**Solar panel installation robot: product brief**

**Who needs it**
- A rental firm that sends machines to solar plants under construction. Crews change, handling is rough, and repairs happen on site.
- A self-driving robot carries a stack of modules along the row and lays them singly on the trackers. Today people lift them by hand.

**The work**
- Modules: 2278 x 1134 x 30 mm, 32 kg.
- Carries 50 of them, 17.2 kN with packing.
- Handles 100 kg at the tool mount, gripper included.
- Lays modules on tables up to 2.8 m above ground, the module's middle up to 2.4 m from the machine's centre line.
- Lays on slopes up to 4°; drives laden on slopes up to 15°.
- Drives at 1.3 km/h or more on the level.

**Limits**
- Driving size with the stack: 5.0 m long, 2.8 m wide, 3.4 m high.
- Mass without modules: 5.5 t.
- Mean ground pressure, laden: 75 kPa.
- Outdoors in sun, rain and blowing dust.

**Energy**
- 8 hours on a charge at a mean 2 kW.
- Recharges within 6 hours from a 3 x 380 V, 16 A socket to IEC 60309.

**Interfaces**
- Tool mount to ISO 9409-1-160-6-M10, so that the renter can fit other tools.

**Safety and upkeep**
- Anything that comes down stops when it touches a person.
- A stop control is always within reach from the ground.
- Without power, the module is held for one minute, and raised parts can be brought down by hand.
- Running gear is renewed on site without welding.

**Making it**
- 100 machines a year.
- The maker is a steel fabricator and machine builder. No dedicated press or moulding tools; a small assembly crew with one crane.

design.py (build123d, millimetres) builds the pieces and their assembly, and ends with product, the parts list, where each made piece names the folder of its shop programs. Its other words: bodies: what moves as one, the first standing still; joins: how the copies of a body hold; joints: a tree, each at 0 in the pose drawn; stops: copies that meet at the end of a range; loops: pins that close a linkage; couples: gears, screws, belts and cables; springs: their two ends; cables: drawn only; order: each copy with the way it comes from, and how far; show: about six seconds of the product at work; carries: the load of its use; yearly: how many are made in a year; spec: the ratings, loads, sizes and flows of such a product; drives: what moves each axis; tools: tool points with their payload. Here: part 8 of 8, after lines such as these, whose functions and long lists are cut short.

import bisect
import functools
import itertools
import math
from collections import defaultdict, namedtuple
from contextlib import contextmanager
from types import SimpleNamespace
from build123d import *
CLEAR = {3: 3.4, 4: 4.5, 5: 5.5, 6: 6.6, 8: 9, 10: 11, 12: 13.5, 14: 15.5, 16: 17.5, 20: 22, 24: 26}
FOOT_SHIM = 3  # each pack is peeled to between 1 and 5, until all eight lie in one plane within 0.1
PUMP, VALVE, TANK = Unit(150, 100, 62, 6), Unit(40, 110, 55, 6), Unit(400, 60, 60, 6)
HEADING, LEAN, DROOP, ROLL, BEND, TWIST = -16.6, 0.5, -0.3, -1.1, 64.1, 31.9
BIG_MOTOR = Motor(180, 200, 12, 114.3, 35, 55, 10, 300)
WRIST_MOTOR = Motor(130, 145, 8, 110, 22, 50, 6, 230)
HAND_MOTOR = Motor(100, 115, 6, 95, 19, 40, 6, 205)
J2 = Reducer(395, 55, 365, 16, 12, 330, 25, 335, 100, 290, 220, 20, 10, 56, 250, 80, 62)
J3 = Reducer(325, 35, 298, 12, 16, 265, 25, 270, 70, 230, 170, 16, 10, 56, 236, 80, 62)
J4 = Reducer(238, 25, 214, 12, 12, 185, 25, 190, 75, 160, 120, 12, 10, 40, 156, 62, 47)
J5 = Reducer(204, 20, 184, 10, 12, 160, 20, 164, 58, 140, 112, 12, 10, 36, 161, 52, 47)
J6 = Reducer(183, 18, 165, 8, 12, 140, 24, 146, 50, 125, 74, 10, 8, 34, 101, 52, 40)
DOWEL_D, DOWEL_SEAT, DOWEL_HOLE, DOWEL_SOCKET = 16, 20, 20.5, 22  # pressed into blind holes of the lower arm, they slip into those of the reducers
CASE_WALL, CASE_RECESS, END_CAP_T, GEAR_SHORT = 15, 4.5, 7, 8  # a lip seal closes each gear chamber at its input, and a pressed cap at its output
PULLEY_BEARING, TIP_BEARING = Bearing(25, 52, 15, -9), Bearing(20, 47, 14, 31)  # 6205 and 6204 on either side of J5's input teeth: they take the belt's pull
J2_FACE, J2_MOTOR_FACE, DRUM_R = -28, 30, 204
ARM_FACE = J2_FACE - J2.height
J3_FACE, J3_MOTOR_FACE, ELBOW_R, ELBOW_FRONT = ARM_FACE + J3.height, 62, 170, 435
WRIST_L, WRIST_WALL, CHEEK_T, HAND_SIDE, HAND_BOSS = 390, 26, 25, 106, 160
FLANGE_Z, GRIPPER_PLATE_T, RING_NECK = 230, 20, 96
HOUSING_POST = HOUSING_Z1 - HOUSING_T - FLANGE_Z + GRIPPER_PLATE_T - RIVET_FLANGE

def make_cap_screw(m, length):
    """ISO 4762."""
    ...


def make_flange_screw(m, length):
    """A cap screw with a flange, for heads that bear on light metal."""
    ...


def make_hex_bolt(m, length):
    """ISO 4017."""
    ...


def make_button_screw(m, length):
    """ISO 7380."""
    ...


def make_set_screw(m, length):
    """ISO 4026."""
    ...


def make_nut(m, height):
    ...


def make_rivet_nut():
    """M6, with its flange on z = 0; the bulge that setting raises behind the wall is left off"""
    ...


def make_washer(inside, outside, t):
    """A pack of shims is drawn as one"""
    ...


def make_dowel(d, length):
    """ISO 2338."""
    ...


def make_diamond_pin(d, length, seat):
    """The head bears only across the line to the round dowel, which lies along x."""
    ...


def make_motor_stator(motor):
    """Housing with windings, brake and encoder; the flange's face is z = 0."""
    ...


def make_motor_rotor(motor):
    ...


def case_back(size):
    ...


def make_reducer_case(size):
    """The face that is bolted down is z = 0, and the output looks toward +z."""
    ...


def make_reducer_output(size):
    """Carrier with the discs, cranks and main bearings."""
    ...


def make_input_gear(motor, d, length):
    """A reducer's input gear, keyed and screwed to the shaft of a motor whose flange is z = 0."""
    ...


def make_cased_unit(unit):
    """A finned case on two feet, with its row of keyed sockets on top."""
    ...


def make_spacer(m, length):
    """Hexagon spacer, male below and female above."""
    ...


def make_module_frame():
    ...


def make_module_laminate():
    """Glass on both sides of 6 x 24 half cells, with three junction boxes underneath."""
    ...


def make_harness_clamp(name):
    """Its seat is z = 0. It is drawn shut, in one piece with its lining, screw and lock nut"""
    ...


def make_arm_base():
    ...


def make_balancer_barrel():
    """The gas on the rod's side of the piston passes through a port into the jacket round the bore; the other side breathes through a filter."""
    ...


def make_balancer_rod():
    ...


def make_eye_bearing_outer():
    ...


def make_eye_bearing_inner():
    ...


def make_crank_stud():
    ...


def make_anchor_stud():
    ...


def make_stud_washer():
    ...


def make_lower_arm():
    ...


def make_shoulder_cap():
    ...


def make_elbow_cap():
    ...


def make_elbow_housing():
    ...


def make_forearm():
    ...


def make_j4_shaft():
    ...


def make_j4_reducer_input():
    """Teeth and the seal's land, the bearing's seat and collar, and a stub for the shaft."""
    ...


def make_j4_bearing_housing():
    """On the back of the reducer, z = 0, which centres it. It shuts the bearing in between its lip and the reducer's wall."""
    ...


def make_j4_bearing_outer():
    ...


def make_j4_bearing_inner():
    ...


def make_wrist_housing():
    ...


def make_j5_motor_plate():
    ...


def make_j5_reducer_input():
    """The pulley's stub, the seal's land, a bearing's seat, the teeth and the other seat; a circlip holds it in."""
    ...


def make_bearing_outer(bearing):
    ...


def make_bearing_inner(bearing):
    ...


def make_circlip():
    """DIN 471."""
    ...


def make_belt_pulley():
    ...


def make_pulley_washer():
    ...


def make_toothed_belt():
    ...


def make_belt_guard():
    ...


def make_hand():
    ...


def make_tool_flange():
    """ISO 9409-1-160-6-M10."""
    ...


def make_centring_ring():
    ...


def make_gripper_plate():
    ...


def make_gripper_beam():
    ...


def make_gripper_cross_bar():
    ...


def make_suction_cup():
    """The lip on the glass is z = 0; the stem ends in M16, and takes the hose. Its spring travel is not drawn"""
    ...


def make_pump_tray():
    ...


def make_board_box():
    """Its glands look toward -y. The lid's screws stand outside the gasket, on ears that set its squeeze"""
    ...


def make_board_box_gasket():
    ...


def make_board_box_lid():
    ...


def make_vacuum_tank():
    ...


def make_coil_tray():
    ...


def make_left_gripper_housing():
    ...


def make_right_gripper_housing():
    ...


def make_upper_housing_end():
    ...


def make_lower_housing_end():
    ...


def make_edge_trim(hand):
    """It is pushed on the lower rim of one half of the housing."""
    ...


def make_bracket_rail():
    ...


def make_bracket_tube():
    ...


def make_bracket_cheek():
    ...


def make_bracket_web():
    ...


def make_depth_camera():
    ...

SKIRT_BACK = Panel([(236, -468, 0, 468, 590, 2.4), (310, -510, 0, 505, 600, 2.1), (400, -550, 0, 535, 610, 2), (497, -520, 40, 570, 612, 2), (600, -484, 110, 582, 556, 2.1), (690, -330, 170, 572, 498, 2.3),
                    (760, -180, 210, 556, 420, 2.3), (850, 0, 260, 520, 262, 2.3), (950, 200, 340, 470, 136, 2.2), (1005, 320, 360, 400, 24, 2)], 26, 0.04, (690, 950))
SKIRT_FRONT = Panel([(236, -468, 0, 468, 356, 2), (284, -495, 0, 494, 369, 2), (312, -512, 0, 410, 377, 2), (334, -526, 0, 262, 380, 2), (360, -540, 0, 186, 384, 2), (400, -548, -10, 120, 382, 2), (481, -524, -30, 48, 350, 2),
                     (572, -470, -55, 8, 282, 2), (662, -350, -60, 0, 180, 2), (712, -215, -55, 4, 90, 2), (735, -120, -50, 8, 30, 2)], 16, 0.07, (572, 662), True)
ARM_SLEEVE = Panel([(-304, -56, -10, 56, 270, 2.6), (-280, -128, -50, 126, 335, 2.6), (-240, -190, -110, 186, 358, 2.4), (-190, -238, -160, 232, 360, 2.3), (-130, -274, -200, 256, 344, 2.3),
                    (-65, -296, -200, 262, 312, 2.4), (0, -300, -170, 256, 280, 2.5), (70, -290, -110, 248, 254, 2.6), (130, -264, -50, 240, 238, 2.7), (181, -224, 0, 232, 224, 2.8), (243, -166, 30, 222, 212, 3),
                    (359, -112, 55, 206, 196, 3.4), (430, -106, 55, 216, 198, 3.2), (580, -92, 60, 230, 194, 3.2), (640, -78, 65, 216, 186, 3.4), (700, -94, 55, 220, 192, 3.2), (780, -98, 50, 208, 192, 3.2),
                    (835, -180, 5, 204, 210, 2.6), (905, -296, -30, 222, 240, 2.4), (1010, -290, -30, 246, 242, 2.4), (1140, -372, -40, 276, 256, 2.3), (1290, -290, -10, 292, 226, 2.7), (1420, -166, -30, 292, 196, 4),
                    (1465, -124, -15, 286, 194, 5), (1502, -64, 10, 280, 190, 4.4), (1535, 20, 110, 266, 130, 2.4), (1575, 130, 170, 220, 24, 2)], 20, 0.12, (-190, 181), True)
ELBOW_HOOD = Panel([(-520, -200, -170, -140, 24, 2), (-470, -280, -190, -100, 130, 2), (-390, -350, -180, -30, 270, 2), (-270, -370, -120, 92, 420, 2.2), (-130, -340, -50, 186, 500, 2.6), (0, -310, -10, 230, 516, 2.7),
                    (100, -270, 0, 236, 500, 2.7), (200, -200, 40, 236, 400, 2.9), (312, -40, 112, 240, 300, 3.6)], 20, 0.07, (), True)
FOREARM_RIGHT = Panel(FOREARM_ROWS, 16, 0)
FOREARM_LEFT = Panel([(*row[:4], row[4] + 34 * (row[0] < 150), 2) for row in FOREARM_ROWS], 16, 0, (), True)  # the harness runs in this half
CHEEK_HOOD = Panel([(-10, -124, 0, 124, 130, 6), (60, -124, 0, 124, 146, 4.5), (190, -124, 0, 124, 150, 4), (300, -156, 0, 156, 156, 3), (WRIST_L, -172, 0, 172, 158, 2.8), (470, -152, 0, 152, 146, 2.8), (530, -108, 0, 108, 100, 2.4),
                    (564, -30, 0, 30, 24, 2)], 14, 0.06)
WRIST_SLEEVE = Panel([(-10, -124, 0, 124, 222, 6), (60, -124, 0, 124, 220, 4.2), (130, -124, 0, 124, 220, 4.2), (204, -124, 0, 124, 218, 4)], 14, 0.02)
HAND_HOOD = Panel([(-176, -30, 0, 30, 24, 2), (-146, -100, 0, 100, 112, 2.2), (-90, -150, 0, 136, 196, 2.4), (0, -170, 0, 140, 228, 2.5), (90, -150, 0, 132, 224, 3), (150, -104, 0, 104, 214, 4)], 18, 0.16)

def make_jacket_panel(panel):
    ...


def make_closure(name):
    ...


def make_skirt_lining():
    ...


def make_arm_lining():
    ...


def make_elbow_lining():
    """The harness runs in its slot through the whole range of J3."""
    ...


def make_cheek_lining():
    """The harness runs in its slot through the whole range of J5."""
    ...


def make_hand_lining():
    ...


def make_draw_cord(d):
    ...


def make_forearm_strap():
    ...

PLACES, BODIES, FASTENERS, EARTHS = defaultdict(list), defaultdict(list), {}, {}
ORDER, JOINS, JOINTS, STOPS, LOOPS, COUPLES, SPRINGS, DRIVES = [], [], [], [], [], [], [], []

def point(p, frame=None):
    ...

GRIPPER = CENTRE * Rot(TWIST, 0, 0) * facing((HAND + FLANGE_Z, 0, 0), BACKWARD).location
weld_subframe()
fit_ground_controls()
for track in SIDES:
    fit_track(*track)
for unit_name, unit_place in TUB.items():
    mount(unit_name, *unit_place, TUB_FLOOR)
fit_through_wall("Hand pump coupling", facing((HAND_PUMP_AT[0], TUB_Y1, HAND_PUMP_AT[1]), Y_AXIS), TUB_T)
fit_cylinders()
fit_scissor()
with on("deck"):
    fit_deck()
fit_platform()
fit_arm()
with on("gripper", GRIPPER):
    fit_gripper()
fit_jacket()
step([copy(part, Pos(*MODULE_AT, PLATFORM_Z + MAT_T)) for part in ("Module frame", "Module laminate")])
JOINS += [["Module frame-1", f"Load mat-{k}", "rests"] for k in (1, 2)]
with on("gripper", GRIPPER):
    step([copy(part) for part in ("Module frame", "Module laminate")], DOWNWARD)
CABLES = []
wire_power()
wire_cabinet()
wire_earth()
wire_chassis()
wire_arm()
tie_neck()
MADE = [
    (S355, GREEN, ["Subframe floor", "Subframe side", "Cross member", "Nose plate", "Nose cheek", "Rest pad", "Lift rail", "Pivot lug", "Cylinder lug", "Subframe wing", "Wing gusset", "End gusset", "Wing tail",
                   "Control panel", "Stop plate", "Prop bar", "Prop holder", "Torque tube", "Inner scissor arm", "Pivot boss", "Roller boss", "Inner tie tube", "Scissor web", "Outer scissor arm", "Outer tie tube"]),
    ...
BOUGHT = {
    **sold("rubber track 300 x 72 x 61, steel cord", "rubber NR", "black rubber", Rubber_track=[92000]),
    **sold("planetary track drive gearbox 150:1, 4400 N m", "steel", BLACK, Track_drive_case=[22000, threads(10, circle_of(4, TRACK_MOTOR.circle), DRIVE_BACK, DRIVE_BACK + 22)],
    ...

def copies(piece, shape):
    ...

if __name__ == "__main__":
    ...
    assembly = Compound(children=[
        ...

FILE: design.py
        *copies("Arm base", make_arm_base()),  # Arm base
        *copies("Foot shim", make_washer(CLEAR[24], 80, FOOT_SHIM)),  # Foot shim
        *copies("Foot bolt", make_hex_bolt(24, 70)),  # Foot bolt
        *copies("J2 reducer case", make_reducer_case(J2)),  # J2 reducer case
        *copies("J2 reducer output", make_reducer_output(J2)),  # J2 reducer output
        *copies("Reducer dowel", make_dowel(DOWEL_D, 2 * DOWEL_SEAT)),  # Reducer dowel
        *copies("Diamond pin", make_diamond_pin(DOWEL_D, 2 * DOWEL_SEAT, DOWEL_SEAT)),  # Diamond pin
        *copies("J2 reducer input", make_input_gear(BIG_MOTOR, J2.input, J2_MOTOR_FACE - ARM_FACE - GEAR_SHORT)),  # J2 reducer input
        *copies("Anchor stud", make_anchor_stud()),  # Anchor stud
        *copies("Balancer barrel", make_balancer_barrel()),  # Balancer barrel
        *copies("Balancer rod", make_balancer_rod()),  # Balancer rod
        *copies("Eye bearing outer", make_eye_bearing_outer()),  # Eye bearing outer
        *copies("Eye bearing inner", make_eye_bearing_inner()),  # Eye bearing inner
        *copies("Crank stud", make_crank_stud()),  # Crank stud
        *copies("Stud washer", make_stud_washer()),  # Stud washer
        *copies("Lower arm", make_lower_arm()),  # Lower arm
        *copies("Shoulder cap", make_shoulder_cap()),  # Shoulder cap
        *copies("Elbow housing", make_elbow_housing()),  # Elbow housing
        *copies("J3 reducer case", make_reducer_case(J3)),  # J3 reducer case
        *copies("J3 reducer output", make_reducer_output(J3)),  # J3 reducer output
        *copies("J3 reducer input", make_input_gear(BIG_MOTOR, J3.input, J3_MOTOR_FACE - ARM_FACE - GEAR_SHORT)),  # J3 reducer input
        *copies("Forearm", make_forearm()),  # Forearm
        *copies("J4 reducer case", make_reducer_case(J4)),  # J4 reducer case
        *copies("J4 reducer output", make_reducer_output(J4)),  # J4 reducer output
        *copies("Wrist motor stator", make_motor_stator(WRIST_MOTOR)),  # Wrist motor stator
        *copies("Wrist motor rotor", make_motor_rotor(WRIST_MOTOR)),  # Wrist motor rotor
        *copies("J4 shaft", make_j4_shaft()),  # J4 shaft
        *copies("J4 reducer input", make_j4_reducer_input()),  # J4 reducer input
        *copies("J4 bearing housing", make_j4_bearing_housing()),  # J4 bearing housing
        *copies("J4 bearing outer", make_j4_bearing_outer()),  # J4 bearing outer
        *copies("J4 bearing inner", make_j4_bearing_inner()),  # J4 bearing inner
        *copies("Elbow cap", make_elbow_cap()),  # Elbow cap
        *copies("Wrist housing", make_wrist_housing()),  # Wrist housing
        *copies("J5 reducer input", make_j5_reducer_input()),  # J5 reducer input
        *copies("Pulley bearing outer", make_bearing_outer(PULLEY_BEARING)),  # Pulley bearing outer
        *copies("Pulley bearing inner", make_bearing_inner(PULLEY_BEARING)),  # Pulley bearing inner
        *copies("Tip bearing outer", make_bearing_outer(TIP_BEARING)),  # Tip bearing outer
        *copies("Tip bearing inner", make_bearing_inner(TIP_BEARING)),  # Tip bearing inner
        *copies("Circlip", make_circlip()),  # Circlip
        *copies("J5 reducer case", make_reducer_case(J5)),  # J5 reducer case
        *copies("J5 reducer output", make_reducer_output(J5)),  # J5 reducer output
        *copies("Hand", make_hand()),  # Hand
        *copies("J6 reducer case", make_reducer_case(J6)),  # J6 reducer case
        *copies("J6 reducer output", make_reducer_output(J6)),  # J6 reducer output
        *copies("Hand motor stator", make_motor_stator(HAND_MOTOR)),  # Hand motor stator
        *copies("Hand motor rotor", make_motor_rotor(HAND_MOTOR)),  # Hand motor rotor
        *copies("J6 reducer input", make_input_gear(HAND_MOTOR, J6.input, J6.height - GEAR_SHORT - case_back(J6))),  # J6 reducer input
        *copies("Tool flange", make_tool_flange()),  # Tool flange
        *copies("J5 motor plate", make_j5_motor_plate()),  # J5 motor plate
        *copies("Belt pulley", make_belt_pulley()),  # Belt pulley
        *copies("Pulley washer", make_pulley_washer()),  # Pulley washer
        *copies("Toothed belt", make_toothed_belt()),  # Toothed belt
        *copies("Belt guard", make_belt_guard()),  # Belt guard
        *copies("Deck harness clamp", make_harness_clamp("Deck harness clamp")),  # Deck harness clamp
        *copies("Turret harness clamp", make_harness_clamp("Turret harness clamp")),  # Turret harness clamp
        *copies("Arm harness clamp", make_harness_clamp("Arm harness clamp")),  # Arm harness clamp
        *copies("Elbow harness clamp", make_harness_clamp("Elbow harness clamp")),  # Elbow harness clamp
        *copies("Forearm hose clamp", make_harness_clamp("Forearm hose clamp")),  # Forearm hose clamp
        *copies("Wrist hose clamp", make_harness_clamp("Wrist hose clamp")),  # Wrist hose clamp
        *copies("Centring ring", make_centring_ring()),  # Centring ring
        *copies("Gripper plate", make_gripper_plate()),  # Gripper plate
        *copies("Gripper beam", make_gripper_beam()),  # Gripper beam
        *copies("Gripper cross bar", make_gripper_cross_bar()),  # Gripper cross bar
        *copies("Pump tray", make_pump_tray()),  # Pump tray
        *copies("Coil tray", make_coil_tray()),  # Coil tray
        *copies("Rivet nut", make_rivet_nut()),  # Rivet nut
        *copies("Vacuum tank", make_vacuum_tank()),  # Vacuum tank
        *copies("Flange dowel", make_dowel(10, 30)),  # Flange dowel
        *copies("Vacuum pump", make_cased_unit(PUMP)),  # Vacuum pump
        *copies("Vacuum valve", make_cased_unit(VALVE)),  # Vacuum valve
        *copies("Board box", make_board_box()),  # Board box
        *copies("Board box gasket", make_board_box_gasket()),  # Board box gasket
        *copies("Board box lid", make_board_box_lid()),  # Board box lid
        *copies("Suction cup", make_suction_cup()),  # Suction cup
        *copies("Nut M16", make_nut(16, 14.8)),  # Nut M16
        *copies("Housing post", make_spacer(6, HOUSING_POST)),  # Housing post
        *copies("Bracket tube", make_bracket_tube()),  # Bracket tube
        *copies("Bracket rail", make_bracket_rail()),  # Bracket rail
        *copies("Bracket cheek", make_bracket_cheek()),  # Bracket cheek
        *copies("Bracket web", make_bracket_web()),  # Bracket web
        *copies("Depth camera", make_depth_camera()),  # Depth camera
        *copies("Left gripper housing", make_left_gripper_housing()),  # Left gripper housing
        *copies("Upper housing end", make_upper_housing_end()),  # Upper housing end
        *copies("Lower housing end", make_lower_housing_end()),  # Lower housing end
        *copies("Left edge trim", make_edge_trim(1)),  # Left edge trim
        *copies("Right edge trim", make_edge_trim(-1)),  # Right edge trim
        *copies("Right gripper housing", make_right_gripper_housing()),  # Right gripper housing
        *copies("Skirt cord", make_draw_cord(J2.body)),  # Skirt cord
        *copies("Skirt lining", make_skirt_lining()),  # Skirt lining
        *copies("Skirt closure", make_closure("Skirt")),  # Skirt closure
        *copies("Skirt back", make_jacket_panel(SKIRT_BACK)),  # Skirt back
        *copies("Skirt front", make_jacket_panel(SKIRT_FRONT)),  # Skirt front
        *copies("Arm cord", make_draw_cord(J2.output)),  # Arm cord
        *copies("Arm lining", make_arm_lining()),  # Arm lining
        *copies("Shoulder closure", make_closure("Shoulder")),  # Shoulder closure
        *copies("Arm top closure", make_closure("Arm top")),  # Arm top closure
        *copies("Arm sleeve", make_jacket_panel(ARM_SLEEVE)),  # Arm sleeve
        *copies("Elbow cord", make_draw_cord(J3.body)),  # Elbow cord
        *copies("Elbow lining", make_elbow_lining()),  # Elbow lining
        *copies("Elbow closure", make_closure("Elbow")),  # Elbow closure
        *copies("Elbow hood", make_jacket_panel(ELBOW_HOOD)),  # Elbow hood
        *copies("Forearm strap", make_forearm_strap()),  # Forearm strap
        *copies("Forearm right sleeve", make_jacket_panel(FOREARM_RIGHT)),  # Forearm right sleeve
        *copies("Forearm left sleeve", make_jacket_panel(FOREARM_LEFT)),  # Forearm left sleeve
        *copies("Cheek cord", make_draw_cord(J5.body)),  # Cheek cord
        *copies("Cheek lining", make_cheek_lining()),  # Cheek lining
        *copies("Cheek hood", make_jacket_panel(CHEEK_HOOD)),  # Cheek hood
        *copies("Wrist sleeve", make_jacket_panel(WRIST_SLEEVE)),  # Wrist sleeve
        *copies("Hand cord", make_draw_cord(HAND_BOSS)),  # Hand cord
        *copies("Hand lining", make_hand_lining()),  # Hand lining
        *copies("Hand closure", make_closure("Hand")),  # Hand closure
        *copies("Hand hood", make_jacket_panel(HAND_HOOD)),  # Hand hood
        *copies("Module frame", make_module_frame()),  # Module frame
        *copies("Module laminate", make_module_laminate()),  # Module laminate
        *copies("Button screw M4x6", make_button_screw(4, 6)),  # Button screw M4x6
        *copies("Button screw M4x8", make_button_screw(4, 8)),  # Button screw M4x8
        *copies("Button screw M5x10", make_button_screw(5, 10)),  # Button screw M5x10
        *copies("Button screw M5x12", make_button_screw(5, 12)),  # Button screw M5x12
        *copies("Button screw M6x12", make_button_screw(6, 12)),  # Button screw M6x12
        *copies("Button screw M8x10", make_button_screw(8, 10)),  # Button screw M8x10
        *copies("Button screw M8x20", make_button_screw(8, 20)),  # Button screw M8x20
        *copies("Cap screw M3x6", make_cap_screw(3, 6)),  # Cap screw M3x6
        *copies("Cap screw M4x10", make_cap_screw(4, 10)),  # Cap screw M4x10
        *copies("Cap screw M5x20", make_cap_screw(5, 20)),  # Cap screw M5x20
        *copies("Cap screw M6x10", make_cap_screw(6, 10)),  # Cap screw M6x10
        *copies("Cap screw M6x16", make_cap_screw(6, 16)),  # Cap screw M6x16
        *copies("Cap screw M6x25", make_cap_screw(6, 25)),  # Cap screw M6x25
        *copies("Cap screw M8x25", make_cap_screw(8, 25)),  # Cap screw M8x25
        *copies("Cap screw M8x30", make_cap_screw(8, 30)),  # Cap screw M8x30
        *copies("Cap screw M8x40", make_cap_screw(8, 40)),  # Cap screw M8x40
        *copies("Cap screw M8x45", make_cap_screw(8, 45)),  # Cap screw M8x45
        *copies("Cap screw M8x60", make_cap_screw(8, 60)),  # Cap screw M8x60
        *copies("Cap screw M10x16", make_cap_screw(10, 16)),  # Cap screw M10x16
        *copies("Cap screw M10x20", make_cap_screw(10, 20)),  # Cap screw M10x20
        *copies("Cap screw M10x30", make_cap_screw(10, 30)),  # Cap screw M10x30
        *copies("Cap screw M10x35", make_cap_screw(10, 35)),  # Cap screw M10x35
        *copies("Cap screw M10x40", make_cap_screw(10, 40)),  # Cap screw M10x40
        *copies("Cap screw M10x45", make_cap_screw(10, 45)),  # Cap screw M10x45
        *copies("Cap screw M12x35", make_cap_screw(12, 35)),  # Cap screw M12x35
        *copies("Cap screw M12x45", make_cap_screw(12, 45)),  # Cap screw M12x45
        *copies("Cap screw M12x55", make_cap_screw(12, 55)),  # Cap screw M12x55
        *copies("Cap screw M12x100", make_cap_screw(12, 100)),  # Cap screw M12x100
        *copies("Cap screw M14x40", make_cap_screw(14, 40)),  # Cap screw M14x40
        *copies("Cap screw M14x45", make_cap_screw(14, 45)),  # Cap screw M14x45
        *copies("Cap screw M16x55", make_cap_screw(16, 55)),  # Cap screw M16x55
        *copies("Cap screw M16x60", make_cap_screw(16, 60)),  # Cap screw M16x60
        *copies("Cap screw M16x65", make_cap_screw(16, 65)),  # Cap screw M16x65
        *copies("Cap screw M16x80", make_cap_screw(16, 80)),  # Cap screw M16x80
        *copies("Cap screw M20x60", make_cap_screw(20, 60)),  # Cap screw M20x60
        *copies("Flange screw M10x40", make_flange_screw(10, 40)),  # Flange screw M10x40
        *copies("Flange screw M12x45", make_flange_screw(12, 45)),  # Flange screw M12x45
        *copies("Hex bolt M8x12", make_hex_bolt(8, 12)),  # Hex bolt M8x12
        *copies("Hex bolt M8x16", make_hex_bolt(8, 16)),  # Hex bolt M8x16
        *copies("Hex bolt M8x20", make_hex_bolt(8, 20)),  # Hex bolt M8x20
        *copies("Hex bolt M16x35", make_hex_bolt(16, 35)),  # Hex bolt M16x35
        *copies("Hex bolt M16x40", make_hex_bolt(16, 40)),  # Hex bolt M16x40
        *copies("Hex bolt M24x90", make_hex_bolt(24, 90)),  # Hex bolt M24x90
        *copies("Hex bolt M24x130", make_hex_bolt(24, 130)),  # Hex bolt M24x130
        *copies("Set screw M6x8", make_set_screw(6, 8)),  # Set screw M6x8
        *copies("Set screw M8x16", make_set_screw(8, 16)),  # Set screw M8x16
    ])

def taught(*angles):
    return {f"J{k}": angle for k, angle in enumerate(angles, 1)}


# Taught points: a module laid on the tracker beside the vehicle, and the straight way down to the stack between its guides.
ON_TRACKER, OVER_STACK = taught(-HEADING, 32.1, -18.2, -ROLL, -8.2, -TWIST), taught(-72.84, 19.71, 13.91, -ROLL, -7.92, -31.34)
DOWN_TO_STACK = [taught(-72.84, j2, j3, -ROLL, j5, -31.34) for j2, j3, j5 in ((33.18, 18.81, -26.29), (37.18, 18.85, -30.33), (41.39, 18.45, -34.15), (45.94, 17.58, -37.82))]

product = {
    "name": "Tracked solar module installation robot",
    "yearly": 100,
    "pieces": {**{piece: {"folder": piece.lower().replace(" ", "_"), "material": material, "finish": finish} for material, finish, names in MADE for piece in names}, **BOUGHT},
    "bodies": dict(BODIES),
    "joins": JOINS,
    "joints": JOINTS,
    "stops": STOPS,
    "loops": LOOPS,
    "couples": COUPLES,
    "springs": SPRINGS,
    "drives": DRIVES,
    "tools": [{"on": "Tool flange-1", "at": point((0, 0, FLANGE_Z), GRIPPER), "payload_kg": 100}],
    "cables": CABLES,
    "order": ORDER,
    "show": [
        {"move": {"left track": 200, "right track": 200}, "seconds": 0.7},
        {"move": {"left lift": 240, **taught(14, 26, -19.6, 10, 0, -TWIST)}, "seconds": 1.2},
        {"move": ON_TRACKER, "seconds": 0.6},
        {"move": {"left lift": 0, **OVER_STACK}, "seconds": 1.6},
        *[{"move": pose, "seconds": 0.25, "steady": True} for pose in (*DOWN_TO_STACK, *DOWN_TO_STACK[-2::-1], OVER_STACK)],
        {"move": taught(0, 0, 0, 0, 0, 0), "seconds": 1.3},
    ],
    "carries": [{"on": ["Load mat-1", "Load mat-2"], "newtons": 17200}],  # 50 modules; with these it would tip forward at 17 degrees while it picks, and at 26 with the arm parked aft
    "spec": {"grams": 4500000, "volts": 48, "watts": 2000, "run_hours": 8},
}
